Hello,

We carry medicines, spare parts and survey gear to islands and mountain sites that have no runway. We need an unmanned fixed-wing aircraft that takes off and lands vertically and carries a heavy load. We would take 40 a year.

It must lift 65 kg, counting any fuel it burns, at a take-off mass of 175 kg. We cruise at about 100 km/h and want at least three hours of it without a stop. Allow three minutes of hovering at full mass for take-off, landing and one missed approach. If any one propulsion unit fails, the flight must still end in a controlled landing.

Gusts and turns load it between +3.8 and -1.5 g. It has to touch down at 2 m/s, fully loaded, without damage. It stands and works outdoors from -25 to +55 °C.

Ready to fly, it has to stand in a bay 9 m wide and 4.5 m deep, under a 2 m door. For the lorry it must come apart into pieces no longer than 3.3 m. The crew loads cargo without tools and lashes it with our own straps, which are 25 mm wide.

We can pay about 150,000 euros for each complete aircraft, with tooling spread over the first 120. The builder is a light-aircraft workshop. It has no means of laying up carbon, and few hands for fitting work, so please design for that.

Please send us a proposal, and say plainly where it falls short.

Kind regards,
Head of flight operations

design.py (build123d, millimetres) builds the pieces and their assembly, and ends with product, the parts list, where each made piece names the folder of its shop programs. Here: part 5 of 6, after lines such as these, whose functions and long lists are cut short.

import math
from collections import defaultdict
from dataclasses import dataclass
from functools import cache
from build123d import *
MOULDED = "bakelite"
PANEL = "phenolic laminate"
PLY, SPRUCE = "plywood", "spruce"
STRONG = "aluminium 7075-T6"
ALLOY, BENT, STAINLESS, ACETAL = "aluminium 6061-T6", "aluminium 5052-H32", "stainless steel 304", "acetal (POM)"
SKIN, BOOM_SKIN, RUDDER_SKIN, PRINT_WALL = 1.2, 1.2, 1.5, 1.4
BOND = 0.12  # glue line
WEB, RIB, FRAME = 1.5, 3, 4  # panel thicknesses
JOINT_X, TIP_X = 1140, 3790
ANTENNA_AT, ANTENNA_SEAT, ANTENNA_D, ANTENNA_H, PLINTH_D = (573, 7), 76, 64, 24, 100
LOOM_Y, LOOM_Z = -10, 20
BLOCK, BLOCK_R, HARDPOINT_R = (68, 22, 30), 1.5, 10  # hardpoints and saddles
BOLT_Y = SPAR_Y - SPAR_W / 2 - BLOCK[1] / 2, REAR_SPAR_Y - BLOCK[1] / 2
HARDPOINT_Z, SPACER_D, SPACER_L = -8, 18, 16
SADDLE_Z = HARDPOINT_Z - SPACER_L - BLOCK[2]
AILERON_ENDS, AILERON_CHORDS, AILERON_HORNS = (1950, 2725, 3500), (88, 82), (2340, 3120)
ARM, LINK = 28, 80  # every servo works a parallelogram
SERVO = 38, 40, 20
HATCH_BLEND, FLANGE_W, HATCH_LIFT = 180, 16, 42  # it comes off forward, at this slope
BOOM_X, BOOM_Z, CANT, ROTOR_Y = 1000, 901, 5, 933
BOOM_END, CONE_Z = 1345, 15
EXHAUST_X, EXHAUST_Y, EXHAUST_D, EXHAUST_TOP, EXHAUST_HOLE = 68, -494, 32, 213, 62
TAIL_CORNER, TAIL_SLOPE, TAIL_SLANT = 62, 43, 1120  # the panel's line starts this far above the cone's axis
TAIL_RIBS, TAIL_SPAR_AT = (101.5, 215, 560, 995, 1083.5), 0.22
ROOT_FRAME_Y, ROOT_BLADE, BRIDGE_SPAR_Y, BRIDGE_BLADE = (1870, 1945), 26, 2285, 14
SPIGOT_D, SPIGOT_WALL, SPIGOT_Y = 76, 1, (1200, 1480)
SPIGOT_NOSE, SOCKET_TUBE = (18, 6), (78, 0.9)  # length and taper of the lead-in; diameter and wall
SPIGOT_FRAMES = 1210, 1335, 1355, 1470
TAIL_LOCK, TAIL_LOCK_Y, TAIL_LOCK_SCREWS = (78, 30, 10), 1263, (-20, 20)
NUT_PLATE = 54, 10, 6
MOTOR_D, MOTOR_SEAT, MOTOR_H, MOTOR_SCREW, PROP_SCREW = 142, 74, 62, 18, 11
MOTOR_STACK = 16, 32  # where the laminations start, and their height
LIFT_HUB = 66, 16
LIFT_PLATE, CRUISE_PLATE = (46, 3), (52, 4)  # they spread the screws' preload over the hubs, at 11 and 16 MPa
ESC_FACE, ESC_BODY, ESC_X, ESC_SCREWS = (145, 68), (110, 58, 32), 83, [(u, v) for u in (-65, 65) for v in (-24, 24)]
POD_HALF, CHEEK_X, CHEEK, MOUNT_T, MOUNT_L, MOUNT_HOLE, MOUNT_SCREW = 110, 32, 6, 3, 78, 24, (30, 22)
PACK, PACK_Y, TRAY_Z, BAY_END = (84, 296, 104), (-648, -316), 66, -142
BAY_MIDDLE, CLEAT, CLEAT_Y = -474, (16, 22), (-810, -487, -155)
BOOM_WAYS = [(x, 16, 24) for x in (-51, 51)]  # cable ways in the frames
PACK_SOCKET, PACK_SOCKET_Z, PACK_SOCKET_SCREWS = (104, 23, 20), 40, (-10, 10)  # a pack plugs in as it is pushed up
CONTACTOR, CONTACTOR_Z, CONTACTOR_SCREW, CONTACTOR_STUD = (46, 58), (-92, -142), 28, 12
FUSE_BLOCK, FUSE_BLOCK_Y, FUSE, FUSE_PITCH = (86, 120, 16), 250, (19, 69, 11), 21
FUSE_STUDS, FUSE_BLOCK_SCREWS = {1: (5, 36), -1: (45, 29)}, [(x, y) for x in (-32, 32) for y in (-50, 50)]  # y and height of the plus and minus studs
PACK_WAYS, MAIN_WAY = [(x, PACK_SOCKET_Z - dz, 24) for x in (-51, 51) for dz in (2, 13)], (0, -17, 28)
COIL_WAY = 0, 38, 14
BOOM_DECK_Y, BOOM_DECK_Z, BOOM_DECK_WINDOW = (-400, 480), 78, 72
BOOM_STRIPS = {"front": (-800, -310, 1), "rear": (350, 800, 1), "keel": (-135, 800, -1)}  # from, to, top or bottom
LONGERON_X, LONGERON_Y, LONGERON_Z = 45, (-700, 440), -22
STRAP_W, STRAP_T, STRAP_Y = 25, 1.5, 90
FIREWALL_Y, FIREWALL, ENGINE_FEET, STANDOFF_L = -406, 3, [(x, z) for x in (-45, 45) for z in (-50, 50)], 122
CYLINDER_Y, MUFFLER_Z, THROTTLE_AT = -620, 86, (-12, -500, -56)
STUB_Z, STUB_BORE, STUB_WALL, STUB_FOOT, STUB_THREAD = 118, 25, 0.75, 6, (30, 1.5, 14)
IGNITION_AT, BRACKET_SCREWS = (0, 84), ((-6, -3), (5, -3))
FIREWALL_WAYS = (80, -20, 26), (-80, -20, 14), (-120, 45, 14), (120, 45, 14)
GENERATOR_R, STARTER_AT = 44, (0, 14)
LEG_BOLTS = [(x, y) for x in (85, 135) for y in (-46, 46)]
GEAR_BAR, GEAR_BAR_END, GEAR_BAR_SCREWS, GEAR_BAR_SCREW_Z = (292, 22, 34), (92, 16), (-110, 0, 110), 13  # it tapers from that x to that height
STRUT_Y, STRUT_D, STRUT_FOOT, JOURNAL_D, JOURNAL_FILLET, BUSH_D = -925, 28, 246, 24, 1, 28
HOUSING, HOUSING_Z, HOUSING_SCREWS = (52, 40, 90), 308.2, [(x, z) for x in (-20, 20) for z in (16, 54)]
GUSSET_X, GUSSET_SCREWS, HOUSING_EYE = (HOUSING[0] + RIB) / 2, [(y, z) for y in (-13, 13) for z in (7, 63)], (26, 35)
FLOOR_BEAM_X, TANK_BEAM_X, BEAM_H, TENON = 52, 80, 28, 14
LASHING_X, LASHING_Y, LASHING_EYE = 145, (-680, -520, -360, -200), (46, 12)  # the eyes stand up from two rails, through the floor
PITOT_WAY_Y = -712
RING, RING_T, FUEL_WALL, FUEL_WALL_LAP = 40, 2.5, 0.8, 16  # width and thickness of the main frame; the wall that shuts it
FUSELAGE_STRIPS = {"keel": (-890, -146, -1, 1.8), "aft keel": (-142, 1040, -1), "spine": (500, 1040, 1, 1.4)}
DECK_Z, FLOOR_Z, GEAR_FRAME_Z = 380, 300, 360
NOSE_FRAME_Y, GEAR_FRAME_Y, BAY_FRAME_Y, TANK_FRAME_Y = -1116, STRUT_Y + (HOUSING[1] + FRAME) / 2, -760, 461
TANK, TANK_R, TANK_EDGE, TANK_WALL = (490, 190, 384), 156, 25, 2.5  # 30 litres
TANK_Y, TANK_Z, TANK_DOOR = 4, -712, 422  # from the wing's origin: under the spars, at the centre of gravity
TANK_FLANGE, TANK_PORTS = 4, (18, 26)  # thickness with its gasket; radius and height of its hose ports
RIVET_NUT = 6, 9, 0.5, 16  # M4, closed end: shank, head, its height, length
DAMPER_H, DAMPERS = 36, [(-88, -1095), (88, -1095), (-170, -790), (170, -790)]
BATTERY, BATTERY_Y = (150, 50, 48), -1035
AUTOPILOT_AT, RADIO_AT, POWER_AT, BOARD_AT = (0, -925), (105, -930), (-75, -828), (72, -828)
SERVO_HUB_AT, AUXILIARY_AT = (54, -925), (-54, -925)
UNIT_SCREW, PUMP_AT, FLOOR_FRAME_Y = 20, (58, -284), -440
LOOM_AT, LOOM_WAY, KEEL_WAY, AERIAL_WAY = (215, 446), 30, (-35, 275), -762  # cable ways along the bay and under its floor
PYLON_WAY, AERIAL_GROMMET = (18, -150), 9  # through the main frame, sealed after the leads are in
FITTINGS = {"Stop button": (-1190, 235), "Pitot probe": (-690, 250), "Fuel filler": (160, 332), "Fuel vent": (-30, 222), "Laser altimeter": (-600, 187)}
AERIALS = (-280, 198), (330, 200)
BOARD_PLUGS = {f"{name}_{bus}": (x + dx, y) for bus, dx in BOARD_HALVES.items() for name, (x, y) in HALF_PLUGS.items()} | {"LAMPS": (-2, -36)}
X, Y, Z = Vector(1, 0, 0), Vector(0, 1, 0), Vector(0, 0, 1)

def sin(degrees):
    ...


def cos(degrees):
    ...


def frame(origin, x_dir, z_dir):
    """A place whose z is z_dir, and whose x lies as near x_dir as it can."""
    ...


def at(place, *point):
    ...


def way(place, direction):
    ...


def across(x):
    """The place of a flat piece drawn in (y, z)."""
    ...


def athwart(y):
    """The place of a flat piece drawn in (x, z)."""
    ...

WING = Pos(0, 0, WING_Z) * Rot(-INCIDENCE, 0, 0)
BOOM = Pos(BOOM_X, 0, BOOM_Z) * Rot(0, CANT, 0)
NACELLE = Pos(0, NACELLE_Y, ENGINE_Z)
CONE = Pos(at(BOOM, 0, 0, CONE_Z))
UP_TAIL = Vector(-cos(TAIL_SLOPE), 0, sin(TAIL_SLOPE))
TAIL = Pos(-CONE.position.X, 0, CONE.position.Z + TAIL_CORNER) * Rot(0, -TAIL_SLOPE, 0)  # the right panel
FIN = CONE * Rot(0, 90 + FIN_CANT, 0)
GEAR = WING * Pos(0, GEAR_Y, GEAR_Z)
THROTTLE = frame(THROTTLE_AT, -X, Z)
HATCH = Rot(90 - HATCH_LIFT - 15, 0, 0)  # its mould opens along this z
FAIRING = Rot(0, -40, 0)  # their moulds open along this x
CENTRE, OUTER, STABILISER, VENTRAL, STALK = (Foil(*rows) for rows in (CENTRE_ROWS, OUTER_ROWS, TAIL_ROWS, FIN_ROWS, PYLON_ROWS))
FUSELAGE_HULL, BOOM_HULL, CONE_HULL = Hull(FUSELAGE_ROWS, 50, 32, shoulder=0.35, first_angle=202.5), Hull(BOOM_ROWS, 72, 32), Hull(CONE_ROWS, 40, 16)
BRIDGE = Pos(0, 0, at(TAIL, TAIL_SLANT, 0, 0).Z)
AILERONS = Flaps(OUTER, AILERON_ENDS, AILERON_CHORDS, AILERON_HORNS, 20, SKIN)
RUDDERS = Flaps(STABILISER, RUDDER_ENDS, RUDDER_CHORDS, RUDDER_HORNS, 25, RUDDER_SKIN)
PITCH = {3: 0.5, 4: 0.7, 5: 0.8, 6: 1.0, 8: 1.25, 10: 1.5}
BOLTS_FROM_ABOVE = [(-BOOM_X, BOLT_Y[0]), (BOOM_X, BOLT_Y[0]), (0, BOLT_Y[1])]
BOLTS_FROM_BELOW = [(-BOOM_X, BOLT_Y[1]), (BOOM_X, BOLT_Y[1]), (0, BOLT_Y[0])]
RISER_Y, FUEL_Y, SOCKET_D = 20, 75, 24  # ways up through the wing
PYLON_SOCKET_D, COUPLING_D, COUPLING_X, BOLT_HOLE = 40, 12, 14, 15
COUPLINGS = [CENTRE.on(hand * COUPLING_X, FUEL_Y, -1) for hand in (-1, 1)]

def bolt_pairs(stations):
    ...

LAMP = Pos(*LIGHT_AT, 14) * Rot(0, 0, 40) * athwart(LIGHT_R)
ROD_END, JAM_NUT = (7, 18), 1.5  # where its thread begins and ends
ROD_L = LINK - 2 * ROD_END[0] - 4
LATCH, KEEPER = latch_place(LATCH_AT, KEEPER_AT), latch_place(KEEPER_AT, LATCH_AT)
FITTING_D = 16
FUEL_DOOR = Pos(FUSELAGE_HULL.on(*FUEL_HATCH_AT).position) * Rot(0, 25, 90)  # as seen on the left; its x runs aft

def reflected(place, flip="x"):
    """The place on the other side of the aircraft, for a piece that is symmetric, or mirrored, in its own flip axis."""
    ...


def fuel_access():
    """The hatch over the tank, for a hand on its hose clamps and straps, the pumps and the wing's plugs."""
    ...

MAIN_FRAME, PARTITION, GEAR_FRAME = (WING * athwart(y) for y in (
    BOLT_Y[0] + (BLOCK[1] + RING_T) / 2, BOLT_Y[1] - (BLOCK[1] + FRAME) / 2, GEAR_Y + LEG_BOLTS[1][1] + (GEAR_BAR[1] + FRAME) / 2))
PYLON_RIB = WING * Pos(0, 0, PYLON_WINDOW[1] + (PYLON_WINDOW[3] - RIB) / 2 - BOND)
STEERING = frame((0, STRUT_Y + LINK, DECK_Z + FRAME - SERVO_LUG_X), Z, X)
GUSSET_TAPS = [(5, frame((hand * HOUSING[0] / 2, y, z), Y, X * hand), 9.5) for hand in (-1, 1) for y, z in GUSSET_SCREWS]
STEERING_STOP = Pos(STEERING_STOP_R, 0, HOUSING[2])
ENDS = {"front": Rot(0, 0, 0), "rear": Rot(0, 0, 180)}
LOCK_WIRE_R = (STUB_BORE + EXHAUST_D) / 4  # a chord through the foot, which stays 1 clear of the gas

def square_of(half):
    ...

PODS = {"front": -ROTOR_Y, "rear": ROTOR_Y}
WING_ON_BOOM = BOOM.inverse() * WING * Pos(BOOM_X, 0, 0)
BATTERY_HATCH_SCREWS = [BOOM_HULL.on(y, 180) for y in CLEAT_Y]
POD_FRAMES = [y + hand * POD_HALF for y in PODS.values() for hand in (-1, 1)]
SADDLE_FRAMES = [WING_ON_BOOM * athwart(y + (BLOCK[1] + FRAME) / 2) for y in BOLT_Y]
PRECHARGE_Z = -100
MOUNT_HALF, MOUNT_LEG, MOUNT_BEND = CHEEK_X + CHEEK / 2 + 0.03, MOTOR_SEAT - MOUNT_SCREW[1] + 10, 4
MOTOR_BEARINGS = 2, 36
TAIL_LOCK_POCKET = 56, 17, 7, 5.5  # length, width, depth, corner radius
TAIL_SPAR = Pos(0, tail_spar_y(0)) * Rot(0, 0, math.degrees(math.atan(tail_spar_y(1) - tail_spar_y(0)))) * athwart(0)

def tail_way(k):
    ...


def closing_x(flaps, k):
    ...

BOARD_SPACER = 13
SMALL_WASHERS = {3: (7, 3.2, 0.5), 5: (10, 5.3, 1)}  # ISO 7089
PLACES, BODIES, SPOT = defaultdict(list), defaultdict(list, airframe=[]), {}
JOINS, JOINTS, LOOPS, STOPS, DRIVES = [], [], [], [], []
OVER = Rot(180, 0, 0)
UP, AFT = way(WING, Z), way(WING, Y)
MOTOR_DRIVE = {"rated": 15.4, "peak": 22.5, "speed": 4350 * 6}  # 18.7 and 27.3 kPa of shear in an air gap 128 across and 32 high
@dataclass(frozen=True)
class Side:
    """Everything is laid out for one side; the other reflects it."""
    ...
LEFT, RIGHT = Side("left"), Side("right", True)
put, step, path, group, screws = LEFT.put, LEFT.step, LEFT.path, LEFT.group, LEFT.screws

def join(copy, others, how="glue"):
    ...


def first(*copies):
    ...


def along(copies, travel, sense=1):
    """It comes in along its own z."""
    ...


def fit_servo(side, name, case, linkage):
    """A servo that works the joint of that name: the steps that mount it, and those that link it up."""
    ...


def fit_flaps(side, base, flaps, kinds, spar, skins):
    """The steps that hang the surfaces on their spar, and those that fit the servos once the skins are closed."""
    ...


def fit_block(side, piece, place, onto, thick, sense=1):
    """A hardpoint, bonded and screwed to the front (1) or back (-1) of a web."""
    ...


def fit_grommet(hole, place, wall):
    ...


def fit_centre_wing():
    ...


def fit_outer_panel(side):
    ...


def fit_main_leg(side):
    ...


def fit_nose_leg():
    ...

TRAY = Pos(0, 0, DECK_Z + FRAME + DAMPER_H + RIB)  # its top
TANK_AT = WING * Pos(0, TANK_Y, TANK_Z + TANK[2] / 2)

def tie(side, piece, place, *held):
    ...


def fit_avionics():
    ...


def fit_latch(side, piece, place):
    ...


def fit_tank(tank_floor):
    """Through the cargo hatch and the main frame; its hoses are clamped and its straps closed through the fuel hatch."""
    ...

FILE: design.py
def fit_fuselage():
    halves = [RIGHT.put("Fuselage half {}")]
    halves.append(LEFT.put("Fuselage half {}", glue=halves))
    level = {"Nose frame": NOSE_FRAME_Y, "Bay frame": BAY_FRAME_Y, "Floor frame": FLOOR_FRAME_Y, "Tank frame": TANK_FRAME_Y}
    frames = {piece: put(piece, athwart(y), halves) for piece, y in level.items()}
    main, partition, gear, front = (put(piece, place, halves) for piece, place in (
        ("Main frame", MAIN_FRAME), ("Bay partition", PARTITION), ("Gear frame", GEAR_FRAME), ("Nose gear frame", athwart(GEAR_FRAME_Y))))
    shells, hatch = [], put("Cargo hatch", HATCH)
    lid_steps = [first(hatch), step(put("Hatch tongue", across(0), hatch), -Z, 200)]
    for side, half in zip((RIGHT, LEFT), halves):
        (latch, latch_steps), (keeper, keeper_steps) = fit_latch(side, "Hatch latch", LATCH), fit_latch(side, "Latch keeper", KEEPER)
        hook = side.put("Latch hook", LATCH, flip="y")  # it swings on the latch's lever
        join(hook, keeper, "clamp")
        shells.append([first(half), side.step(side.put("Hatch flange {}", glue=half), -X, 320), *latch_steps])
        lid_steps += keeper_steps
    door = reflected(FUEL_DOOR, "y")
    steps = shells[0] + [step([put(f"Fuselage {which} strip", glue=halves) for which in FUSELAGE_STRIPS], X, 30), along(put("Fuel hatch ledge", door, halves[0]), 60, -1)]
    for piece, spot in (*FITTINGS.items(), *(("Radio aerial", spot) for spot in AERIALS)):
        place = FUSELAGE_HULL.on(*spot)
        hollow = 0.1 + FITTING_D ** 2 / 2.4 / FUSELAGE_HULL.row(FUSELAGE_HULL.find(spot[0]))[1]  # of the skin under the nut
        steps += [along(put(piece, place, halves[0]), 60), *screws("Thin nut M16", [place * Pos(0, 0, -SKIN - hollow) * OVER])]  # the glue is a sealant
    built = {}
    for piece, sense in ((partition, -1), (gear, 1)):
        bar = GEAR * Pos(0, sense * LEG_BOLTS[1][1])
        heads = [bar * frame((x, sense * (GEAR_BAR[1] / 2 + FRAME), GEAR_BAR_SCREW_Z), X, Y * sense) for x in GEAR_BAR_SCREWS]
        built[piece] = [first(piece), step(put("Gear bar", bar * athwart(GEAR_BAR[1] / 2), piece), AFT * -sense, 40), *screws("Screw M5x16, thread lock", heads)]
    built[partition].append(step(put("Post rib", WING * across(0), [partition, "Gear bar-1"]), AFT, 40))
    built[partition] += [step(put("Front pylon rib", PYLON_RIB, [partition, main, *halves]), -AFT, 20), step(put("Rear pylon rib", PYLON_RIB, [partition, *halves]), AFT, 20)]
    built[main] = [first(main), *fit_block(LEFT, "Plain pylon block", WING * Pos(0, BOLT_Y[0], SADDLE_Z), main, RING_T)[1]]
    built[main] += [fit_grommet(LOOM_WAY, MAIN_FRAME * Pos(hand * PYLON_WAY[0], PYLON_WAY[1]), main) for hand in (-1, 1)]
    built[main].append(fit_grommet(AERIAL_GROMMET, MAIN_FRAME * Pos(KEEL_WAY[0], AERIAL_WAY), main))
    built[partition] += fit_block(LEFT, "Tapped pylon block", WING * Pos(0, BOLT_Y[1], SADDLE_Z), partition, FRAME, -1)[1]
    pumps = [PARTITION * Pos(hand * PUMP_AT[0], PUMP_AT[1]) for hand in (-1, 1)]
    built[partition] += [along([put("Fuel pump", pump * Pos(0, 0, FRAME / 2)) for pump in pumps], 40)]
    built[partition] += screws("Screw M3x10, thread lock", [pump * Pos(0, dz, -FRAME / 2) * OVER for pump in pumps for dz in (-UNIT_SCREW, UNIT_SCREW)])
    seat = Pos(0, STRUT_Y, HOUSING_Z)
    housing = put("Steering housing", seat)
    bushes = [put("Steering bush", place) for place in (seat * OVER, seat * Pos(0, 0, HOUSING[2]))]
    join(housing, bushes, "press")
    built[front] = [first(housing), *(along(bush, 30) for bush in bushes), step(front, Y, 30)]
    heads = [seat * frame((x, HOUSING[1] / 2 + FRAME, z), X, Y) for x, z in HOUSING_SCREWS]
    built[front] += screws("Washer M5", heads) + screws("Screw M5x16, thread lock", [head * Pos(0, 0, SMALL_WASHERS[5][2]) for head in heads])
    built[front] += screws("Screw M5x12, thread lock", [seat * STEERING_STOP])
    built[front].append(step([put("Nose gusset", across(hand * GUSSET_X), [front, housing, half, frames["Bay frame"]]) for hand, half in zip((-1, 1), halves)], Z, 140))
    heads = [seat * place * Pos(0, 0, RIB) for _, place, _ in GUSSET_TAPS]
    built[front] += screws("Washer M5", heads) + screws("Screw M5x12, thread lock", [head * Pos(0, 0, SMALL_WASHERS[5][2]) for head in heads])
    bay, middle = frames["Bay frame"], frames["Floor frame"]
    cargo_floor = put("Cargo floor", Pos(0, 0, FLOOR_Z + RIB / 2), [bay, middle, main])
    beams = [put(piece, across(hand * x), [cargo_floor, bay, middle, main]) for piece, x in (("Floor beam", FLOOR_BEAM_X), ("Lashing rail", LASHING_X)) for hand in (-1, 1)]
    built[main] += [step(beams, -Y, 20), step(bay, -Y, 20), step(middle, -Z, 40), step(cargo_floor, Z, 40)]
    built[main] += [fit_grommet(LOOM_WAY, athwart(BAY_FRAME_Y) * Pos(hand * LOOM_AT[0], LOOM_AT[1]), bay) for hand in (-1, 1)]
    steps.append(step([frames["Nose frame"], frames["Tank frame"]], X, 320))
    for piece, parts in built.items():
        steps += group(piece[:-2].lower(), parts, X + Z * 0.05 * (piece == front), 620)
    LEFT.hinge("nose steering", seat.position, Z, 30)
    mount, link_up = fit_servo(LEFT, "nose steering", STEERING, STEERING)
    deck = [first(put("Nose deck", Pos(0, 0, DECK_Z + FRAME / 2), [*halves, front, frames["Nose frame"], frames["Bay frame"], "Nose gusset-1", "Nose gusset-2"])), *mount]
    deck += [along([put("Tray damper", Pos(*spot, DECK_Z + FRAME)) for spot in DAMPERS], 30), *screws("Screw M4x12, thread lock", [Pos(*spot, DECK_Z) * OVER for spot in DAMPERS])]
    built[front] += group("nose deck", deck, Z, 60)
    tank_floor = put("Tank floor", WING * Pos(0, 0, TANK_Z - RIB / 2), [main, partition])
    beams = [put("Tank beam", WING * across(hand * TANK_BEAM_X), [tank_floor, main, partition]) for hand in (-1, 1)]
    steps += [{"group": "tank floor", "steps": [first(tank_floor), step(beams, -UP, 40)]}, path("@tank floor", UP * 60, X * 480)]
    steps += group("left fuselage half", shells[1], X, 320) + fit_main_leg(LEFT) + fit_main_leg(RIGHT) + fit_nose_leg() + link_up + fit_avionics()
    last = [*fit_tank(tank_floor), along(put("Fuel hatch", door), 30), *screws("Tapping screw", [door * screw for screw in fuel_access()[3]])]
    last += [{"group": "cargo hatch", "steps": lid_steps}, path("@cargo hatch", Vector(0, -cos(HATCH_LIFT), sin(HATCH_LIFT)) * 240, Y * -700)]
    return steps, last + [step(f"Latch hook-{k}", way(SPOT[f"Latch keeper-{k}"], Z), 40) for k in (1, 2)]


def rotor_name(side, pod, level):
    return f"{pod} {side.name} {level} rotor"

def fit_pod(side, pod, halves):
    middle, k = BOOM * Pos(0, PODS[pod]), 2 * (pod == "rear")
    hand = 1 if (pod == "rear") != side.mirrored else -1  # both rotors of a station turn the same way
    frames = [side.flat(f"Pod frame {j + 1}", BOOM * athwart(POD_FRAMES[j]), halves) for j in (k, k + 1)]
    cheeks = [side.flat("Motor cheek", middle * across(x), frames) for x in (-CHEEK_X, CHEEK_X)]
    inside = side.group(f"{pod} {side.name} bracket", [first(frames[0]), side.step(cheeks, Y, 20), side.step(frames[1], Y, 20)], way(BOOM, X), 120)
    outside, propellers = [], []
    for level, turn in (("upper", Pos()), ("lower", Rot(0, 180, 0))):
        name, seat = rotor_name(side, pod, level), middle * turn * Pos(0, 0, MOTOR_SEAT)
        side.hinge(name, at(seat, Z * 30), way(BOOM, Z * hand))
        motor = [side.put("Lift motor stator", seat), side.put("Lift motor rotor", seat, body=name)]
        DRIVES.append({"joint": name, "by": motor, **MOTOR_DRIVE})
        steps = [first(side.put("Motor mount", seat)), along(motor + [side.put("Lift motor bearing", seat * Pos(0, 0, z)) for z in MOTOR_BEARINGS], 20)]
        steps += side.screws("Screw M5x12, thread lock", [seat * Pos(x, y, -MOUNT_T) * OVER for x, y in square_of(MOTOR_SCREW)], travel=80)
        outside += side.group(f"{name} motor", steps, way(seat, Z), 100)
        outside += side.screws("Screw M5x12, thread lock", [seat * frame((u * (MOUNT_HALF + MOUNT_T), v * MOUNT_SCREW[0], MOUNT_SCREW[1] - MOTOR_SEAT), Z, X * u) for u, v in square_of(1)], travel=80)
        hub = Pos(at(seat, 0, 0, MOTOR_H + LIFT_HUB[1] / 2)) * Rot(0, CANT, 0)
        propellers.append(side.step(side.put(f"Lift propeller {'CCW' if hand > 0 else 'CW'}", hub, body=name), way(seat, Z), 50))
        plate = seat * Pos(0, 0, MOTOR_H + LIFT_HUB[1] + LIFT_PLATE[1] / 2)
        propellers.append(along(side.put("Lift clamp plate", plate, body=name), 20))
        propellers += side.screws("Screw M4x30, thread lock", [plate * Pos(x, y, LIFT_PLATE[1] / 2) for x, y in square_of(PROP_SCREW)], name, 50)
    for face in (middle * frame((x, 0, 0), Y, X * x) for x in (-ESC_X, ESC_X)):
        outside += [along(side.put(f"{pod.capitalize()} bezel", face, halves[way(face, Z).X > 0]), 30), along(side.put("Motor controller", face), 60)]
        outside += side.screws("Tapping screw", [face * Pos(*spot) for spot in ESC_SCREWS])
    return frames, inside, outside, propellers


def fit_boom(side):
    out, up = way(BOOM, X), way(BOOM, Z)
    halves = [side.put("Boom inner half {}", BOOM)]
    halves.append(side.put("Boom outer half {}", BOOM, halves))
    (frames, *front), (_, *rear) = (fit_pod(side, pod, halves) for pod in PODS)
    inside, outside, propellers = (a + b for a, b in zip(front, rear))
    bay = [frames[1], side.flat("Battery frame", BOOM * athwart(BAY_MIDDLE), halves), side.flat("Bay end frame", BOOM * athwart(BAY_END), halves)]
    socket = side.put("Tail socket", BOOM * frame((0, SPIGOT_FRAMES[0] - FRAME / 2, CONE_Z), X, Y))
    rings = [side.flat(piece, BOOM * Pos(0, 0, CONE_Z) * athwart(y), [socket, *halves]) for piece, y in zip(("Socket frame", "Socket mouth frame"), SPIGOT_FRAMES)]
    inside += side.group(f"{side.name} tail socket", [first(socket), side.step(rings[0], -Y, 20), side.step(rings[1], Y, 20)], out, 150)
    tray = side.put("Battery tray", BOOM * Pos(0, 0, TRAY_Z + RIB / 2), halves + bay)
    cleats = [side.put(f"Hatch cleat {k + 1}", BOOM * Pos(screw.position), bay[k]) for k, screw in enumerate(BATTERY_HATCH_SCREWS)]
    deck = side.flat("Boom deck", BOOM * Pos(0, 0, BOOM_DECK_Z + WEB / 2), [*halves, bay[2]])
    middle = [first(deck)]
    switchgear = ("Front", "Boom contactor", CONTACTOR_Z, 0, "M4x12", CONTACTOR_SCREW), ("Rear", "Precharge unit", [PRECHARGE_Z], 90, "M3x10", UNIT_SCREW)
    for k, (which, piece, levels, turn, size, reach) in enumerate(switchgear):
        place = BOOM * SADDLE_FRAMES[k]
        wall = side.flat(f"{which} saddle frame", place, [deck, *halves])
        steps = [first(wall), *fit_block(side, ("Tapped hardpoint", "Plain hardpoint")[k], WING * Pos(BOOM_X, BOLT_Y[k], SADDLE_Z), wall, FRAME)[1]]
        steps.append(along([side.put(piece, place * Pos(0, z, -FRAME / 2) * Rot(180, 0, turn)) for z in levels], 30))
        steps += side.screws(f"Screw {size}, thread lock", [place * Pos(x, z, FRAME / 2) for x in (-reach, reach) for z in levels])
        middle += side.group(f"{side.name} {which.lower()} saddle", steps, -UP, 50)
    inside += side.group(f"{side.name} boom deck", middle, out, 150)
    level, shelf = BOOM * Pos(0, 0, LONGERON_Z + RIB / 2), BOOM * Pos(0, FUSE_BLOCK_Y, LONGERON_Z + 1.5 * RIB)
    longerons = [side.flat("Boom longeron", level * Rot(0, turn, 0), half) for turn, half in zip((180, 0), halves)]
    steps = [first(side.put("Fuse shelf", shelf, longerons)), along(side.put("Boom fuse", shelf * Pos(0, 0, RIB / 2)), 30)]
    steps += side.screws("Screw M4x12, thread lock", [shelf * Pos(x, y, -RIB / 2) * OVER for x, y in FUSE_BLOCK_SCREWS])
    inside += side.group(f"{side.name} fuse shelf", steps, out, 150)
    for wall, y in zip(bay[1:], (BAY_MIDDLE, BAY_END)):
        place = BOOM * Pos(0, y - FRAME / 2, PACK_SOCKET_Z)
        steps = [first(wall), side.step(side.put("Pack socket", place), -Y, 20)]
        steps += side.screws("Screw M3x10, thread lock", [place * frame((x, FRAME, 0), X, Y) for x in PACK_SOCKET_SCREWS])
        inside += side.group(f"{side.name} {wall[:-2].lower()}", steps, out, 150)
    inside.append(side.step([tray, *cleats], out, 170))
    for cleat_copy, screw in zip(cleats, BATTERY_HATCH_SCREWS):
        insert = side.put("Threaded insert", BOOM * screw * Pos(0, 0, -BOOM_SKIN - BOND))
        join(insert, cleat_copy, "press")
        outside.append(along(insert, 20))
    for y in PACK_Y:
        pack = side.put("Lift battery", BOOM * Pos(0, y, TRAY_Z))
        outside.append(side.step(pack, -up, 200))
        outside += [tie(side, "Pack strap", BOOM * Pos(0, 0, TRAY_Z + (RIB - PACK[2]) / 2) * athwart(y + dy), pack, tray) for dy in (-STRAP_Y, STRAP_Y)]
    outside += [side.step(side.put("Battery hatch", BOOM), -up, 120), *side.screws("Screw M4x12, thread lock", [BOOM * screw for screw in BATTERY_HATCH_SCREWS])]
    inner, outer = (side.step(longeron, out, 120) for longeron in longerons)
    strips = side.step([side.put(f"Boom {which} strip", BOOM, halves) for which in BOOM_STRIPS], out, 30)
    return side.group(f"{side.name} boom", [first(halves[0]), strips, inner, *inside, outer, side.step(halves[1], out, 120), *outside], -UP, 150), propellers


def fit_tail_half(side, bridge):
    panel_side = Side(side.name, not side.mirrored)
    inboard = side.put(f"Tail cone half {'left' if side.mirrored else 'right'}", CONE)
    cone = [inboard, side.put("Tail cone half {}", CONE, inboard)]
    roots = [side.flat(f"Tail root frame {k + 1}", CONE * athwart(y), cone) for k, y in enumerate(ROOT_FRAME_Y)]
    socket = BOOM * Pos(0, 0, CONE_Z)
    spigot = side.put("Tail spigot", socket * frame((0, SPIGOT_Y[0], 0), X, Y))
    rings = [side.step(side.flat("Spigot frame", CONE * athwart(y), [spigot, *cone]), Y, 150) for y in SPIGOT_FRAMES[2:]]
    faces = [socket * frame((hand * SOCKET_TUBE[0] / 2, TAIL_LOCK_Y, 0), Y, X * hand) for hand in (-1, 1)]
    bed = math.sqrt((SPIGOT_D / 2 - SPIGOT_WALL) ** 2 - (NUT_PLATE[1] / 2) ** 2) - (SOCKET_TUBE[0] + NUT_PLATE[2]) / 2
    nuts = [side.put("Nut plate", face * Pos(0, 0, bed), spigot) for face in faces]  # bedded in the glue
    cap = side.put("Spigot cap", socket * athwart(SPIGOT_Y[0]), spigot)
    inside = [side.step(nuts, -Y, 110), side.step(cap, -Y, 20), along(side.put("Loom connector", socket * athwart(SPIGOT_Y[0] - SPIGOT_NOSE[0]), cap), 40)]
    steps = [first(inboard), side.step(roots, X, 250), *side.group(f"{side.name} spigot", [first(spigot), *rings, *inside], X, 120), side.step(cone[1], X, 80)]
    fin = side.flat("Fin half left", FIN, inboard)
    steps += [along(fin, 120), along(side.flat("Fin half right", FIN, fin), 120, -1)]
    fairing = side.put("Tail fairing inner {}", CONE * FAIRING, inboard)
    fairings = [fairing, side.put("Tail fairing outer {}", CONE * FAIRING, [fairing, cone[1]])]
    steps += [side.step(fairing, -X, 200), side.step(fairings[1], (2, 0, 1), 180)]
    inner = panel_side.put("Tail inner skin {}", TAIL, [fairings[0], bridge[1]])
    skins = [inner, panel_side.put("Tail outer skin {}", TAIL, [inner, fairings[1], bridge[2]])]
    spars = [panel_side.flat("Tail spar", TAIL * TAIL_SPAR, skins), panel_side.flat("Tail rear spar", TAIL * RUDDERS.spar(), skins)]
    ribs = [panel_side.flat(f"Tail rib {k + 1}", TAIL * across(x), skins + (roots if k < 2 else bridge[:1] * (k > 2))) for k, x in enumerate(TAIL_RIBS)]
    ribs += [panel_side.flat(f"Tail closing rib {k + 1}", TAIL * across(closing_x(RUDDERS, k)), skins) for k in (0, 1)]
    hinged, servos = fit_flaps(panel_side, TAIL, RUDDERS, ("Lower ruddervator", "Upper ruddervator"), spars[1], skins)
    parts = [first(inner), *panel_side.group(f"{side.name} ruddervator spar", hinged, way(TAIL, Z), 60)]
    parts += [*(panel_side.step(copies, way(TAIL, Z), 60) for copies in (spars[0], ribs, skins[1])), *servos]
    steps += side.group(f"{side.name} tail panel", parts, UP_TAIL, 160)
    locks = []
    for face in faces:
        locks.append(along(side.put("Tail lock", face), 60))
        locks += side.screws("Screw M4x12, thread lock", [face * Pos(x, 0, TAIL_LOCK[2] - TAIL_LOCK_POCKET[2]) for x in TAIL_LOCK_SCREWS])
    return side.group(f"{side.name} tail half", steps, -UP_TAIL, 140), locks


def fit_tail():
    bridge = [put("Bridge spar", BRIDGE * athwart(BRIDGE_SPAR_Y)), put("Bridge lower shell", BRIDGE)]
    bridge.append(put("Bridge upper shell", BRIDGE, bridge[1]))
    (left, left_locks), (right, right_locks) = (fit_tail_half(side, bridge) for side in (LEFT, RIGHT))
    return group("tail", [first(bridge[1]), step(bridge[0], Z, 140), step(bridge[2], Z, 60), *left, *right], Y, 200) + left_locks + right_locks


def fit_bolts(stations):
    steps = []
    for spots, seat in ((BOLTS_FROM_ABOVE, Pos(0, 0, HARDPOINT_Z + BLOCK[2])), (BOLTS_FROM_BELOW, Pos(0, 0, SADDLE_Z) * OVER)):
        steps += screws("Screw M8x60, thread lock", [WING * Pos(*spot) * seat for spot in bolt_pairs(spot for spot in spots if spot[0] in stations)], travel=300)
    for spot in bolt_pairs(spot for spot in BOLTS_FROM_ABOVE if spot[0] and spot[0] in stations):
        plug = put("Bolt plug", WING * CENTRE.on(*spot, 1))
        join(plug, "Centre upper skin-1", "snap")
        steps.append(along(plug, 10))
    return steps


def fit_aircraft():
    fuselage, cargo_hatch = fit_fuselage()
    wing, nacelle_last = fit_centre_wing()
    (left, left_propellers), (right, right_propellers) = fit_boom(LEFT), fit_boom(RIGHT)
    return [*fuselage, *group("centre wing", wing, UP, 120), *fit_bolts([0]), *left, *right, *fit_bolts([-BOOM_X, BOOM_X]), *fit_tail(),
            *fit_outer_panel(LEFT), *fit_outer_panel(RIGHT), *left_propellers, *right_propellers, *cargo_hatch, *nacelle_last]


def copies(piece, shape):
    return [place * shape for place in PLACES[piece]]


# ---------------------------------------------------------------- cables and hoses, laid in before each skin is closed

CABLES = []
SLEEVED, RED, HOSE = "black rubber", "red rubber", "yellow rubber"


def lead(d, *corners, side=LEFT, finish=SLEEVED):
    """Straight runs from corner to corner, with the bends as wide as the runs allow."""
    corners = [Vector(corner) for corner in corners]
    runs = [b - a for a, b in zip(corners, corners[1:])]
    room = [run.length * (0.94 if k in (0, len(runs) - 1) else 0.48) for k, run in enumerate(runs)]
    points = [(corners[0], runs[0])]
    for k, corner in enumerate(corners[1:-1]):
        ease = min(room[k], room[k + 1], max(36, 3.3 * d))
        points += [(corner - runs[k].normalized() * ease, runs[k]), (corner + runs[k + 1].normalized() * ease, runs[k + 1])]
    points.append((corners[-1], runs[-1]))
    CABLES.append({"d": d, "finish": finish, "through": [["airframe", side.v(spot), side.v(run.normalized())] for spot, run in points]})


def via(place, *points):
    return [at(place, point) for point in points]


def board_plug(name, rise=38):
    return via(TRAY * Pos(*BOARD_AT, BOARD_SPACER + 1.6) * Pos(*BOARD_PLUGS[name]), (1.3, 0, 0), (1.3, 0, rise))


def autopilot_plug(row, x, rise=24):
    return via(TRAY * Pos(*AUTOPILOT_AT) * Pos(x, 17 * row, 34), (0, 0, 0), Z * rise)


def power_plug(u, v, dy=0):
    return via(TRAY * Pos(*POWER_AT) * Pos(45 * u, 18 * v + dy, 20.4), (0, 0, 0), Z * 42)


def hub_plug(row, x, rise=44):
    return via(TRAY * Pos(*SERVO_HUB_AT) * Pos(x, 17 * row, 24), (0, 0, 0), Z * rise)


def auxiliary_plug(row):
    return via(TRAY * Pos(*AUXILIARY_AT) * Pos(0, 12.4 * row, 20), (0, 0, 0), Z * 44)


def radio_plug(hand, row, x=0):
    return via(TRAY * Pos(hand * RADIO_AT[0] + x, RADIO_AT[1] + 12.4 * row, 20), (0, 0, 0), Z * 32)


def servo_plug(case, run=30):
    return via(case, (-SERVO[0] - run, -10, 2), (-SERVO[0], -10, 2))


def trunk(hand, u, v, riser=True):
    """Along the wall of the cargo bay and up the pylon; (u, v) is the lead's place in its loom."""
    x, z = LOOM_AT
    wall = [Vector(hand * (a + u), b - v, c + v) for a, b, c in ((x, -845, z), (x, -700, z), (250, -400, z + 30), (150, -290, 690), (PYLON_WAY[0], -200, 770))]
    x, z = hand * (PYLON_WAY[0] + u), PYLON_WAY[1] + v
    return wall + via(WING, (x, -180 - v, z), (x, -70, z), *[(hand * (9.5 + u), RISER_Y - v, z)] * riser)


def into_wing(d, plug, loom, top, *corners, finish=SLEEVED):
    """From the tray to the pylon connector, and from there on; loom is (hand, u, v)."""
    hand, u, v = loom
    below, inside, bend = via(WING * Pos(hand * (9.5 + u), RISER_Y - v), *(Z * (CENTRE.z(0, RISER_Y, -1) + dz) for dz in (-28, 20)), Z * top)
    lead(d, *plug, *trunk(*loom), below, finish=finish)
    lead(d, inside, bend, *corners, finish=finish)


def from_belly(k):
    """Through the nose deck, and round the edge of the tray."""
    y = -866 + 4 * k
    return (-120, y, 335), (-120, y, 402), (-188, y, 402), (-188, y, 494)


def wire_avionics():
    for k, hand in enumerate((-1, 1)):
        y, x = BATTERY_Y + hand * BATTERY[1] / 2, -112 + 5 * hand
        lead(6, *via(TRAY, (-BATTERY[0] / 2, y, 36), (x, y, 36), (x - 25, -950, 62)), *power_plug(-1, -1, -6 * hand)[::-1], finish=RED)
        lead(7, *via(TRAY, (BATTERY[0] / 2, y, 36), (-x, y, 36), (-x, -985 + 8 * hand, 68)), *hub_plug(-2, -8 * hand)[::-1], finish=RED)
        lead(3, *board_plug(("+5V_A", "+5V_B")[k]), *autopilot_plug(1, -7 * hand)[::-1], finish=RED)
        lead(3, *board_plug(("RADIO_B", "RADIO_A")[k], 54 - 16 * k), *radio_plug(hand, 1, 5)[::-1], finish=RED)
        lead(3, *autopilot_plug(-2, 7 * hand), *radio_plug(hand, -1)[::-1])
    lead(5, *power_plug(1, -1, 6), *board_plug("INLET_A", 48)[::-1], finish=RED)
    lead(5, *hub_plug(-1, -8, 40), *auxiliary_plug(-1)[::-1], finish=RED)
    lead(5, *auxiliary_plug(1), *board_plug("INLET_B", 50)[::-1], finish=RED)
    lead(3, *hub_plug(2, -10, 36), *autopilot_plug(2, -7, 26)[::-1])
    for bus, row in (("A", 2), ("B", -1)):
        lead(4, *board_plug(f"CONTROL_{bus}", 54), *autopilot_plug(row, 7, 34)[::-1])
    lead(3, *power_plug(1, 1), *autopilot_plug(-1, 2, 40)[::-1])
    necks = {name: via(FUSELAGE_HULL.on(*spot), Z * -22, Z * -38) for name, spot in (*FITTINGS.items(), *enumerate(AERIALS))}
    keel = [[(KEEL_WAY[0] + 3.4 * k - 5, y, KEEL_WAY[1]) for y in (BAY_FRAME_Y + 30, BAY_FRAME_Y - 30)] for k in range(4)]
    for pole, x in (("A", -38), ("B", -42)):
        lead(3, *necks["Stop button"], (x, -1150, 478), (x, -1000, 478), (x, -960, 510), *board_plug(f"STOP_{pole}", 72)[::-1], finish=RED)
    lead(3, *necks["Pitot probe"], (-185, PITOT_WAY_Y, 330), (-176, PITOT_WAY_Y, FLOOR_Z - BEAM_H / 2), (keel[0][0][0], PITOT_WAY_Y, FLOOR_Z - BEAM_H / 2 - 4), keel[0][1], *from_belly(0), *autopilot_plug(-1, -7, 36)[::-1])
    lead(3, *necks["Laser altimeter"], *keel[1], *from_belly(1), *autopilot_plug(-1, -2, 36)[::-1])
    lead(3, *necks[0], (-20, FLOOR_FRAME_Y, 250), *keel[2], *from_belly(2), *radio_plug(-1, 1, -5)[::-1])
    lead(3, *necks[1], *via(WING, (KEEL_WAY[0], 285, AERIAL_WAY), (KEEL_WAY[0], -150, AERIAL_WAY)), *keel[3], *from_belly(3), (60, -900, 500), *radio_plug(1, 1, -5)[::-1])
    lead(3, *servo_plug(STEERING)[::-1], *from_belly(4), *hub_plug(-1, 8, 47)[::-1])


def wire_wing(side):
    hand = -1 if side.mirrored else 1

    def spanwise(d, plug, loom, y, z, *corners):
        into_wing(d, plug, loom, z, *via(WING, (hand * 80, RISER_Y - loom[2], z), (hand * 170, y, z)), *corners)

    joint = at(WING, hand * (JOINT_X - 20), LOOM_Y, LOOM_Z)
    spanwise(6, hub_plug(1, 8 * hand), (-1, -3.5 * hand, 4), LOOM_Y, LOOM_Z + 2, joint)
    spanwise(3, board_plug("LAMPS"), (1, 2 * hand, 10), LOOM_Y - 6, LOOM_Z, joint - AFT * 6)
    spanwise(3, autopilot_plug(1, 2 * hand, 40), (-1, -2 * hand, -10), LOOM_Y + 6, LOOM_Z, joint + AFT * 6)
    for d, plug, loom, y in ((5, hub_plug(2, 4 + 4 * hand), (1, 3.2 * hand, 0), RISER_Y + 3), (2.5, autopilot_plug(2, 2 * hand, 44), (-1, 8 * hand, 0), RISER_Y - 7),
                             (3, board_plug(f"{side.name.upper()}_A", 56), (-1, -2 * hand, 10), RISER_Y - 3), (3, board_plug(f"{side.name.upper()}_B", 56), (1, 6 * hand, 8), RISER_Y + 8)):
        spanwise(d, plug, loom, y, 28, *via(WING, (hand * BOOM_X, y, 28), (hand * BOOM_X, y, 1)))
    spanwise(3, autopilot_plug(0, 4 + 3 * hand), (1, 2 * hand, 6), ANTENNA_AT[1], 30, *via(WING * Pos(hand * ANTENNA_AT[0], ANTENNA_AT[1]), Z * 30, Z * ANTENNA_SEAT))
    for k in range(3):
        slack = (28, 0), (240 + 4 * k, 0), (240 + 4 * k, 44 + 8 * k), (160 + 4 * k, 44 + 8 * k), (160 + 4 * k, 88), (275, 88), (335, 16), (400, 16)  # to plug in before the panel is home
        start = via(WING * Pos(JOINT_X, LOOM_Y + 4 - 4 * k, LOOM_Z), *slack)
        if k < 2:
            lead(3.5, *start, at(WING, AILERON_HORNS[k] - 200, 20 - 6 * k, 18), *servo_plug(WING * AILERONS.servo(k)[0]), side=side)
        else:
            lead(3, *start, at(WING, TIP_X, LOOM_Y, 15), *via(WING * LAMP, Z * -45, Z * -12), side=side)


def wire_engine(end):
    base, (hand, bus) = NACELLE * ENDS[end], (1, "A") if end == "front" else (-1, "B")

    def firewall_way(k, dx=0, dz=0):
        x, z, _ = FIREWALL_WAYS[k]
        return via(base, (x + dx, FIREWALL_Y + 70, z + dz), (x + dx, FIREWALL_Y - 30, z + dz))

    def ignition(x, dz):
        return via(base * Pos(x, FIREWALL_Y + FIREWALL / 2 + 30, IGNITION_AT[1] + dz), Y * 38, Y * 0)

    def starter(x, dz, run=45):
        return via(base * Pos(x, FIREWALL_Y + FIREWALL / 2 + 26, STARTER_AT[1] + dz), Y * run, Y * 0)

    into_wing(7, power_plug(-1, 1, 6 * hand), (-1, 3.7 * hand, -4), 115, *starter(0, 0), finish=RED)
    into_wing(3, autopilot_plug(0, 3 * hand - 7, 30), (1, 6 * hand, -8), 125, *starter(-19, 6))
    lead(12, *starter(19, 0, 60)[::-1], *via(base, (80, FIREWALL_Y + 88, -16), (80, -522, -16), (GENERATOR_R - 3, -522, -16)), finish=RED)
    lead(3, *starter(-19, -6)[::-1], firewall_way(1, 0, 2)[0], *via(base, (-80, -522, -18), (4 - GENERATOR_R, -522, -18)))
    into_wing(3, hub_plug(0, 8 * hand), (1, 2 * hand, -6), 105, *firewall_way(0, -4, -6), *servo_plug(base * THROTTLE * Pos(0, 0, -7), 50))
    into_wing(3, board_plug(f"IGNITION_{bus}"), (1, 2 * hand, -10), 150, *ignition(14, -6))
    lead(3, *ignition(-14, -6)[::-1], firewall_way(1, 0, -2)[0], *via(base, (-80, -558, -22), (-26, -558, -22)))
    for k, x in ((2, -1), (3, 1)):
        lead(6, *ignition(14 * x, 5)[::-1], *firewall_way(k), *via(base, (142 * x, CYLINDER_Y + 70, 0), (142 * x, CYLINDER_Y + 10, 0)))
    lead(0.8, *via(base, *((x * (EXHAUST_X - LOCK_WIRE_R), EXHAUST_Y + y, STUB_Z + STUB_FOOT / 2) for x, y in ((-1, 6), (-1, 14), (1, 14), (1, 6)))), finish="stainless steel")
    pump, coupling = PARTITION * Pos(hand * PUMP_AT[0], PUMP_AT[1], FRAME / 2), WING * COUPLINGS[hand > 0]
    lead(3, *board_plug(f"PUMP_{bus}"), *trunk(1, 8 * hand, 4, False), *via(WING, (45 * hand, -10, -180), (45 * hand, 20, -250)), *via(pump, Z * 60, Z * 32))
    ports = TANK_Z + TANK[2] + TANK_PORTS[1]
    lead(6, *via(WING, (TANK_PORTS[0] * hand, TANK_Y, ports), (PUMP_AT[0] * hand, TANK_Y, ports)), at(pump, 0, ports - PUMP_AT[1], 28), finish=HOSE)
    lead(6, *via(pump, (-14 * hand, 22, 20), ((COUPLING_X - PUMP_AT[0]) * hand, 22, 20)), *via(coupling, Z * 80, Z * 28), finish=HOSE)
    lead(6, at(coupling, Z * -14), at(WING, COUPLING_X * hand, FUEL_Y, 95),
         *firewall_way(0, 3, -6), *via(base, (75, -574, -62), (20, -574, -62)), finish=HOSE)


def wire_tank():
    top, (rim, level) = TANK_AT * Pos(0, 0, TANK[2] / 2), TANK_PORTS
    lead(3, *autopilot_plug(-2, 0), *trunk(1, 8, -4, False), *via(top, (0, -6, 120), (0, -6, level + 7)))
    lead(14, *via(FUSELAGE_HULL.on(*FITTINGS["Fuel filler"]), Z * -22, Z * -60), *via(top, (0, 165, level), (0, rim, level)), finish=HOSE)
    beside = (-215, -10, -342), (-262, -10, -260), (-262, 36, -120), (-200, 36, -15)
    loop = (-110, 36, 30), (-52, 36, 70), (-52, 50, 170), (0, 50, 170), (0, 50, 115), (0, 10, 80), (0, 10, level + 7)  # up into the pylon, so that it cannot siphon
    lead(8, *via(FUSELAGE_HULL.on(*FITTINGS["Fuel vent"]), Z * -22, Z * -50), *via(top, *beside, *loop), finish=HOSE)


def wire_boom(side):
    def run(d, *points, finish=SLEEVED, then=()):
        lead(d, *via(BOOM, *points), *then, side=side, finish=finish)

    def stud(k, hand, rise=14, drop=0):
        return at(SADDLE_FRAMES[0], hand * CONTACTOR_STUD, CONTACTOR_Z[k] - drop, -FRAME / 2 - CONTACTOR[1] - rise)

    def coil(k):
        return via(SADDLE_FRAMES[0] * Pos(-8, CONTACTOR_Z[k] + 18 - 36 * k, -FRAME / 2 - CONTACTOR[1]), Z * -36, Z * 0)

    def precharge(x, dz):
        """From its plug forward through the rear saddle frame."""
        return [*via(SADDLE_FRAMES[1] * Pos(x, PRECHARGE_Z + dz, -FRAME / 2 - 20), Z * 0, Z * -22), *((x / 5, y, COIL_WAY[1] - dz / 2) for y in (175, 100))]

    fuse_z, fuse_front = LONGERON_Z + 2 * RIB, FUSE_BLOCK_Y - FUSE_BLOCK[1] / 2
    socket = at(WING_ON_BOOM, 0, RISER_Y, CENTRE.z(BOOM_X, RISER_Y, -1) - 29)
    drop, wall, back = (socket, socket - Z * 50), BOOM_WAYS[1][0] - 2.5, ESC_X - 3 - ESC_BODY[2]

    def into_pod(hand, end, z, level, dy=48):
        """Round through the cheeks to the plugs in a controller's back, with slack to draw it out of its window."""
        return [(hand * x, end * (ROTOR_Y + y), height) for x, y, height in ((wall, -200, z), (wall, -76, z - 3), (-14, -76, level), (-14, dy, level), (back, dy, level))]

    for hand, finish in ((1, RED), (-1, SLEEVED)):
        z, y = BOOM_WAYS[1][1] + 1 + 3.6 * hand, BAY_END - FRAME / 2
        run(9, (hand * wall, BAY_MIDDLE - FRAME / 2, PACK_SOCKET_Z), (hand * wall, y - PACK_SOCKET[1], PACK_SOCKET_Z), finish=finish)
        feed = (hand * 47, y, PACK_SOCKET_Z), (hand * 47, stud(0, 1, 7).Y, PACK_SOCKET_Z - 5)
        bar = (7 * hand, 70, MAIN_WAY[1]), (7 * hand, 145, MAIN_WAY[1]), (18 * hand, fuse_front, fuse_z + 9)
        if hand > 0:
            run(11, *feed, stud(0, 1.5, 7), finish=finish)
            run(11, stud(1, -1), stud(1, -1, 40), *bar, finish=finish)
        else:
            run(11, *feed, (-40, 15, 5), *bar, finish=finish)
        run(9, stud(0, hand, 7, 6), stud(1, hand, 7, -6), finish=RED)
        for end in (-1, 1):
            for out in (-1, 1):
                start = out * FUSE_PITCH * (1 - end / 2), FUSE_BLOCK_Y + FUSE_STUDS[hand][0], fuse_z + FUSE_STUDS[hand][1]
                run(7, start, (out * wall, start[1] + 50 + 85 * end, z), *into_pod(out, end, z, out * 10.6 + 3.6 * hand), finish=finish)
            run(3, *drop, (hand * wall, socket.Y + 50 * end, 26), *into_pod(hand, end, 26, 20 * hand, 52))
            for d, y in ((5, -12), (5, -4), (5, 4), (3, 12)):  # three phases and the Hall lead
                corners = (back, y, 0), (3, y, 0), (3, y, 48 - y), (y, 54, 48 - y), (y, 54, MOTOR_SEAT + MOTOR_STACK[0])
                run(d, *((hand * u, end * ROTOR_Y + v, hand * w) for u, v, w in corners))
    run(2, (wall, BAY_MIDDLE - FRAME / 2, 32), (wall, BAY_END - FRAME / 2 - PACK_SOCKET[1], 32))
    run(2, *drop, (wall, socket.Y - 40, 32), (wall, BAY_END - FRAME / 2, 32))
    run(3, socket, socket - Z * 28, *precharge(-10, -4)[::-1])
    run(3, *precharge(-10, 4), *coil(0))
    run(3, *drop, (-30, socket.Y - 5, -10), *coil(1))
    for hand, dz in ((1, 4), (-1, -4)):
        run(3, *precharge(10, dz), stud(0, hand, 40), stud(0, hand), finish=RED)
    tail = Side(side.name, True)
    for k, dy in enumerate((2, -2)):
        inside = [(TAIL_RIBS[0] - 30, tail_way(0) + dy, 0), (TAIL_RIBS[1] + 32, tail_way(1) + dy, 0)]
        inside += [(TAIL_RIBS[2] + dx, tail_way(2) + dx / 2, 0) for dx in (-200, 15)] * k
        inside = [tail.v(spot) for spot in via(TAIL, *inside) + servo_plug(TAIL * RUDDERS.servo(k)[0])]
        slack = [(dy, y, z) for y, z in ((450, -30), (680, -30), (680, 5), (530, 5), (530, 40), (720, 40), (790, CONE_Z))]  # to draw the tail back and unplug it
        run(3.5, *drop, (25 * dy, 80, 7.5), (25 * dy, 340, 7.5), *slack, (dy, SPIGOT_Y[0] - SPIGOT_NOSE[0] - 28, CONE_Z))
        run(3.5, (dy, SPIGOT_Y[0] - SPIGOT_NOSE[0] + 20, CONE_Z), then=[*via(CONE, (0, tail_way(0) + dy, 0), (0, tail_way(0) + dy, TAIL_CORNER)), *inside])


def wire_aircraft():
    wire_avionics()
    wire_tank()
    for end in ENDS:
        wire_engine(end)
    for side in (LEFT, RIGHT):
        wire_wing(side)
        wire_boom(side)
    return CABLES


WHITE, CARBON, BLACK, BRIGHT, DARK = "white paint", "#2a2b2e plastic", "black plastic", "aluminium", "#1c1c1e paint"
LIFT_MOTOR = "brushless outrunner motor 142 x 62, stator 128 x 32, 24S, 11 kW, 42 kgf on 40 inch, with Hall encoder"
PETROL_ENGINE = "twin cylinder two-stroke petrol engine 120 cc 9 kW with starter motor-generator, muffler and Hall encoder"
BOUGHT_SERVO = "brushless servo 40 x 20, 8 V, 6.8 N m, steel gearbox 300:1, magnetic encoder, 25-tooth arm"
SHOCK = "oleo-pneumatic shock absorber, gas spring with oil damper, 96 between bushed eyes, stroke 25, 500 N preload, 6 kN"
BALL_LINK = "ball link rod end M3"
DRAW_LATCH = "over-centre draw latch clip, stainless"


def made(folder, material, finish, **more):
    return {"folder": folder, "material": material, "finish": finish, **more}


def thread(d, start, end, male=False, pitch=None):
    return {"male": male, "d": d, "pitch": pitch or PITCH[d], "from": list(start), "to": list(end)}


def tapped(d, spots, start, end):
    return [thread(d, (x, y, start), (x, y, end)) for x, y in spots]


UNIT_THREADS = tapped(3, [(0, -UNIT_SCREW), (0, UNIT_SCREW)], 0, 8)
ARM_THREAD = [thread(3, (7, 0, -ARM), (3, 0, -ARM))]
NECK_THREAD = [thread(FITTING_D, (0, 0, 0), (0, 0, -22), True, 1.5)]
PIECES = {
    "Centre upper skin": made("centre_upper_skin", MOULDED, WHITE),
    "Centre lower skin": made("centre_lower_skin", MOULDED, WHITE),
    "Centre nose strip": made("centre_nose_strip", MOULDED, CARBON),
    "Wing upper skin left": made("wing_upper_skin_left", MOULDED, WHITE),
    "Wing upper skin right": made("wing_upper_skin_right", MOULDED, WHITE),
    "Wing lower skin left": made("wing_lower_skin_left", MOULDED, WHITE),
    "Wing lower skin right": made("wing_lower_skin_right", MOULDED, WHITE),
    "Wing nose strip left": made("wing_nose_strip_left", MOULDED, CARBON),
    "Wing nose strip right": made("wing_nose_strip_right", MOULDED, CARBON),
    "Centre spar cap": made("centre_spar_cap", STRONG, BRIGHT),
    "Outer spar cap": made("outer_spar_cap", STRONG, BRIGHT),
    "Centre spar web": made("centre_spar_web", PANEL, CARBON),
    "Centre rear spar": made("centre_rear_spar", PANEL, CARBON),
    "Joiner box web": made("joiner_box_web", PANEL, CARBON),
    "Outer spar web": made("outer_spar_web", PANEL, CARBON),
    "Outer rear spar": made("outer_rear_spar", PLY, PLY),
    "Sleeve former": made("sleeve_former", PLY, PLY),
    "Spar diaphragm": made("spar_diaphragm", PLY, PLY),
    "Centre spar fillet": made("centre_spar_fillet", SPRUCE, SPRUCE),
    "Joiner box fillet": made("joiner_box_fillet", SPRUCE, SPRUCE),
    "Outer spar fillet": made("outer_spar_fillet", SPRUCE, SPRUCE),
    "Spar post": made("spar_post", SPRUCE, SPRUCE),
    "Rib post": made("rib_post", SPRUCE, SPRUCE),
    "Stringer 220": made("stringer_220", SPRUCE, SPRUCE),
    "Stringer 680": made("stringer_680", SPRUCE, SPRUCE),
    "Stringer 1115": made("stringer_1115", SPRUCE, SPRUCE),
    "Stringer 1590": made("stringer_1590", SPRUCE, SPRUCE),
    "Stringer 2045": made("stringer_2045", SPRUCE, SPRUCE),
    "Centre lower sleeve key": made("centre_lower_sleeve_key", SPRUCE, SPRUCE),
    "Centre upper sleeve key": made("centre_upper_sleeve_key", SPRUCE, SPRUCE),
    "Outer lower sleeve key": made("outer_lower_sleeve_key", SPRUCE, SPRUCE),
    "Outer upper sleeve key": made("outer_upper_sleeve_key", SPRUCE, SPRUCE),
    "Centre rib 1": made("centre_rib_1", PLY, PLY),
    "Centre rib 2": made("centre_rib_2", PLY, PLY),
    "Centre rib 3": made("centre_rib_3", PLY, PLY),
    "Centre rib 4": made("centre_rib_4", PLY, PLY),
    "Centre rib 5": made("centre_rib_5", PLY, PLY),
    "Centre rib 6": made("centre_rib_6", PLY, PLY),
    "Centre rib 7": made("centre_rib_7", PLY, PLY),
    "Outer rib 1": made("outer_rib_1", PLY, PLY),
    "Outer rib 2": made("outer_rib_2", PLY, PLY),
    "Outer rib 3": made("outer_rib_3", PLY, PLY),
    "Outer rib 4": made("outer_rib_4", PLY, PLY),

    "Outer rib 5": made("outer_rib_5", PLY, PLY),
    "Outer rib 6": made("outer_rib_6", PLY, PLY),
    "Outer rib 7": made("outer_rib_7", PLY, PLY),
    "Outer rib 8": made("outer_rib_8", PLY, PLY),
    "Outer rib 9": made("outer_rib_9", PLY, PLY),
    "Outer rib 10": made("outer_rib_10", PLY, PLY),
    "Outer rib 11": made("outer_rib_11", PLY, PLY),
    "Nose rib 1": made("nose_rib_1", PLY, PLY),
    "Nose rib 2": made("nose_rib_2", PLY, PLY),
    "Nose rib 3": made("nose_rib_3", PLY, PLY),
    "Nose rib 4": made("nose_rib_4", PLY, PLY),
    "Nose rib 5": made("nose_rib_5", PLY, PLY),
    "Nose rib 6": made("nose_rib_6", PLY, PLY),
    "Nose rib 7": made("nose_rib_7", PLY, PLY),
    "Nose rib 8": made("nose_rib_8", PLY, PLY),
    "Nose rib 9": made("nose_rib_9", PLY, PLY),
    "Nose rib 10": made("nose_rib_10", PLY, PLY),
    "Wing closing rib 1": made("wing_closing_rib_1", PLY, PLY),
    "Wing closing rib 2": made("wing_closing_rib_2", PLY, PLY),
    "Joiner sleeve": made("joiner_sleeve", STRONG, BRIGHT),
    "Wing joiner": {"bought": "roll-wrapped carbon fibre tube 50 x 42, ground", "finish": CARBON, "grams": 625},
    "Drag pin": made("drag_pin", STRONG, BRIGHT),
    "Lock block": made("lock_block", ALLOY, BRIGHT),
    "Plain hardpoint": made("plain_hardpoint", STRONG, BRIGHT),
    "Tapped hardpoint": made("tapped_hardpoint", STRONG, BRIGHT),
    "Roll beam": made("roll_beam", STRONG, BRIGHT),
    "Tapped pylon block": made("tapped_pylon_block", STRONG, BRIGHT),
    "Plain pylon block": made("plain_pylon_block", STRONG, BRIGHT),
    "Wing spacer": made("wing_spacer", ALLOY, BRIGHT),
    "Wing hatch left": made("wing_hatch_left", "PA12", WHITE),
    "Wing hatch right": made("wing_hatch_right", "PA12", WHITE),
    "Wing hatch ledge left": made("wing_hatch_ledge_left", "PA12", WHITE),
    "Wing hatch ledge right": made("wing_hatch_ledge_right", "PA12", WHITE),
    "Antenna plinth left": made("antenna_plinth_left", "PA12", WHITE),
    "Antenna plinth right": made("antenna_plinth_right", "PA12", WHITE),
    "Winglet left": made("winglet_left", "PA12", WHITE),
    "Winglet right": made("winglet_right", "PA12", WHITE),
    "Light lens left": made("light_lens_left", "resin", "#c0141a plastic"),
    "Light lens right": made("light_lens_right", "resin", "#35a82c plastic"),
    "Tip lamp": {"bought": "LED navigation lamp 12 V 2 W", "finish": "clear", "grams": 12},
    "Satellite antenna": {"bought": "GNSS antenna 64 mm, 5 V", "finish": "white plastic", "grams": 70, "threads": tapped(3, [(-UNIT_SCREW, 0), (UNIT_SCREW, 0)], 0, 8)},
    "Loom connector": {"bought": "keyed locking circular connector, socket and plug, 12 poles 10 A", "finish": BLACK, "grams": 35},
    "Bolt plug": {"bought": "blanking plug for a 15 mm hole", "finish": "white rubber", "material": "rubber", "grams": 0.5},
    "Pylon connector": {"bought": "keyed locking sealed circular connector, socket and plug, 56 poles to 23 A and two coaxial", "finish": BLACK, "grams": 110},
    "Inner aileron shell A": made("inner_aileron_shell_a", MOULDED, WHITE),
    "Inner aileron shell B": made("inner_aileron_shell_b", MOULDED, WHITE),
    "Inner aileron horn": made("inner_aileron_horn", ALLOY, BRIGHT),
    "Outer aileron shell A": made("outer_aileron_shell_a", MOULDED, WHITE),
    "Outer aileron shell B": made("outer_aileron_shell_b", MOULDED, WHITE),
    "Outer aileron horn": made("outer_aileron_horn", ALLOY, BRIGHT),
    "Lower ruddervator shell A": made("lower_ruddervator_shell_a", MOULDED, WHITE),
    "Lower ruddervator shell B": made("lower_ruddervator_shell_b", MOULDED, WHITE),
    "Lower ruddervator horn": made("lower_ruddervator_horn", ALLOY, BRIGHT),
    "Upper ruddervator shell A": made("upper_ruddervator_shell_a", MOULDED, WHITE),
    "Upper ruddervator shell B": made("upper_ruddervator_shell_b", MOULDED, WHITE),
    "Upper ruddervator horn": made("upper_ruddervator_horn", ALLOY, BRIGHT),
    "Aileron hinge rod": made("aileron_hinge_rod", STRONG, BRIGHT),
    "Ruddervator hinge rod": made("ruddervator_hinge_rod", STRONG, BRIGHT),
    "Hinge bracket": made("hinge_bracket", PANEL, CARBON),
    "Aileron hinge rib 1": made("aileron_hinge_rib_1", PLY, PLY),
    "Aileron hinge rib 2": made("aileron_hinge_rib_2", PLY, PLY),
    "Aileron hinge rib 3": made("aileron_hinge_rib_3", PLY, PLY),
    "Aileron hinge rib 4": made("aileron_hinge_rib_4", PLY, PLY),
    "Aileron hinge rib 5": made("aileron_hinge_rib_5", PLY, PLY),
    "Aileron hinge rib 6": made("aileron_hinge_rib_6", PLY, PLY),
    "Ruddervator hinge rib 1": made("ruddervator_hinge_rib_1", PLY, PLY),
    "Ruddervator hinge rib 2": made("ruddervator_hinge_rib_2", PLY, PLY),
    "Ruddervator hinge rib 3": made("ruddervator_hinge_rib_3", PLY, PLY),
    "Ruddervator hinge rib 4": made("ruddervator_hinge_rib_4", PLY, PLY),
    "Ruddervator hinge rib 5": made("ruddervator_hinge_rib_5", PLY, PLY),
    "Ruddervator hinge rib 6": made("ruddervator_hinge_rib_6", PLY, PLY),
    "Servo frame": made("servo_frame", "PA12", WHITE),
    "Servo hatch left": made("servo_hatch_left", "PA12", WHITE),
    "Servo hatch right": made("servo_hatch_right", "PA12", WHITE),
    "Throttle bracket": made("throttle_bracket", "PA12", BLACK),
    "Servo case": {"bought": BOUGHT_SERVO, "finish": DARK, "grams": 70},
    "Servo output": {"bought": BOUGHT_SERVO, "finish": BRIGHT, "grams": 10, "threads": ARM_THREAD},
    "Pushrod": made("pushrod", STAINLESS, "stainless steel"),
    "Steering link": {"bought": "servo saver spring link, M3 ends, 120 to 220 N over 15 mm each way", "finish": BRIGHT, "grams": 14, "threads": [thread(3, (0, 0, z), (0, 0, z + 11), True) for z in (0, ROD_L - 11)]},
    "Rod end ball": {"bought": BALL_LINK, "finish": "steel", "grams": 1},
    "Rod end": {"bought": BALL_LINK, "finish": BLACK, "grams": 2, "threads": [thread(3, (0, ROD_END[1], 0), (0, ROD_END[0], 0))]},
    "Fuselage half left": made("fuselage_half_left", MOULDED, WHITE),
    "Fuselage half right": made("fuselage_half_right", MOULDED, WHITE),
    "Fuselage spine strip": made("fuselage_spine_strip", MOULDED, CARBON),
    "Fuselage keel strip": made("fuselage_keel_strip", MOULDED, CARBON),
    "Fuselage aft keel strip": made("fuselage_aft_keel_strip", MOULDED, CARBON),
    "Cargo hatch": made("cargo_hatch", MOULDED, WHITE),
    "Hatch flange left": made("hatch_flange_left", MOULDED, CARBON),
    "Hatch flange right": made("hatch_flange_right", MOULDED, CARBON),
    "Hatch tongue": made("hatch_tongue", PANEL, CARBON),
    "Nose gear frame": made("nose_gear_frame", PANEL, CARBON),
    "Bay frame": made("bay_frame", PLY, PLY),
    "Floor frame": made("floor_frame", PLY, PLY),
    "Main frame": made("main_frame", STRONG, BRIGHT),
    "Bay partition": made("bay_partition", PANEL, CARBON),
    "Gear frame": made("gear_frame", PANEL, CARBON),
    "Tank frame": made("tank_frame", PLY, PLY),
    "Post rib": made("post_rib", PLY, PLY),
    "Front pylon rib": made("front_pylon_rib", PLY, PLY),
    "Rear pylon rib": made("rear_pylon_rib", PLY, PLY),
    "Cargo floor": made("cargo_floor", PLY, PLY),
    "Tank floor": made("tank_floor", PLY, PLY),
    "Nose deck": made("nose_deck", PLY, PLY),
    "Avionics tray": made("avionics_tray", PLY, PLY),
    "Nose gusset": made("nose_gusset", PANEL, CARBON),
    "Floor beam": made("floor_beam", PLY, PLY),
    "Lashing rail": made("lashing_rail", STRONG, BRIGHT),
    "Tank beam": made("tank_beam", PLY, PLY),
    "Fuel wall": made("fuel_wall", PANEL, CARBON),
    "Fuel wall gasket": made("fuel_wall_gasket", "foam", "black rubber"),
    "Fuel hatch": made("fuel_hatch", "PA12", WHITE),
    "Fuel hatch ledge": made("fuel_hatch_ledge", "PA12", WHITE),
    "Grommet 14": {"bought": "NBR grommet for a 14 mm hole", "finish": "black rubber", "material": "rubber", "grams": 1},
    "Grommet 26": {"bought": "NBR grommet for a 26 mm hole", "finish": "black rubber", "material": "rubber", "grams": 2},
    "Grommet 30": {"bought": "NBR grommet for a 30 mm hole", "finish": "black rubber", "material": "rubber", "grams": 2},
    "Grommet 9": {"bought": "NBR grommet for a 9 mm hole", "finish": "black rubber", "material": "rubber", "grams": 0.5},
    "Nose frame": made("nose_frame", "PA12", BLACK),
    "Distribution board": made("distribution_board", "FR4", "green plastic"),
    "Fuel tank": made("fuel_tank", "HDPE", "#e8e6dc plastic"),
    "Tank fitting": {"bought": "six-hole fuel tank flange with FKM gasket, two pickups, filler and vent ports and level sensor", "finish": BRIGHT, "grams": 110},
    "Rivet nut": {"bought": "closed-end blind rivet nut M4, aluminium", "finish": BRIGHT, "grams": 1, "set": True, "threads": tapped(4, [(0, 0)], RIVET_NUT[2], 2 - RIVET_NUT[3])},
    "Fuel pump": {"bought": "petrol pump 12 V 6 W with filter", "finish": BRIGHT, "grams": 110, "threads": UNIT_THREADS},
    "Fuel coupling": {"bought": "dry-break fuel coupling, panel mount, 6 mm hose", "finish": BRIGHT, "grams": 14},
    "Tank strap": {"bought": "hook-and-loop webbing strap 25 mm, 1700 long", "finish": "black fabric", "material": "fabric", "grams": 34},
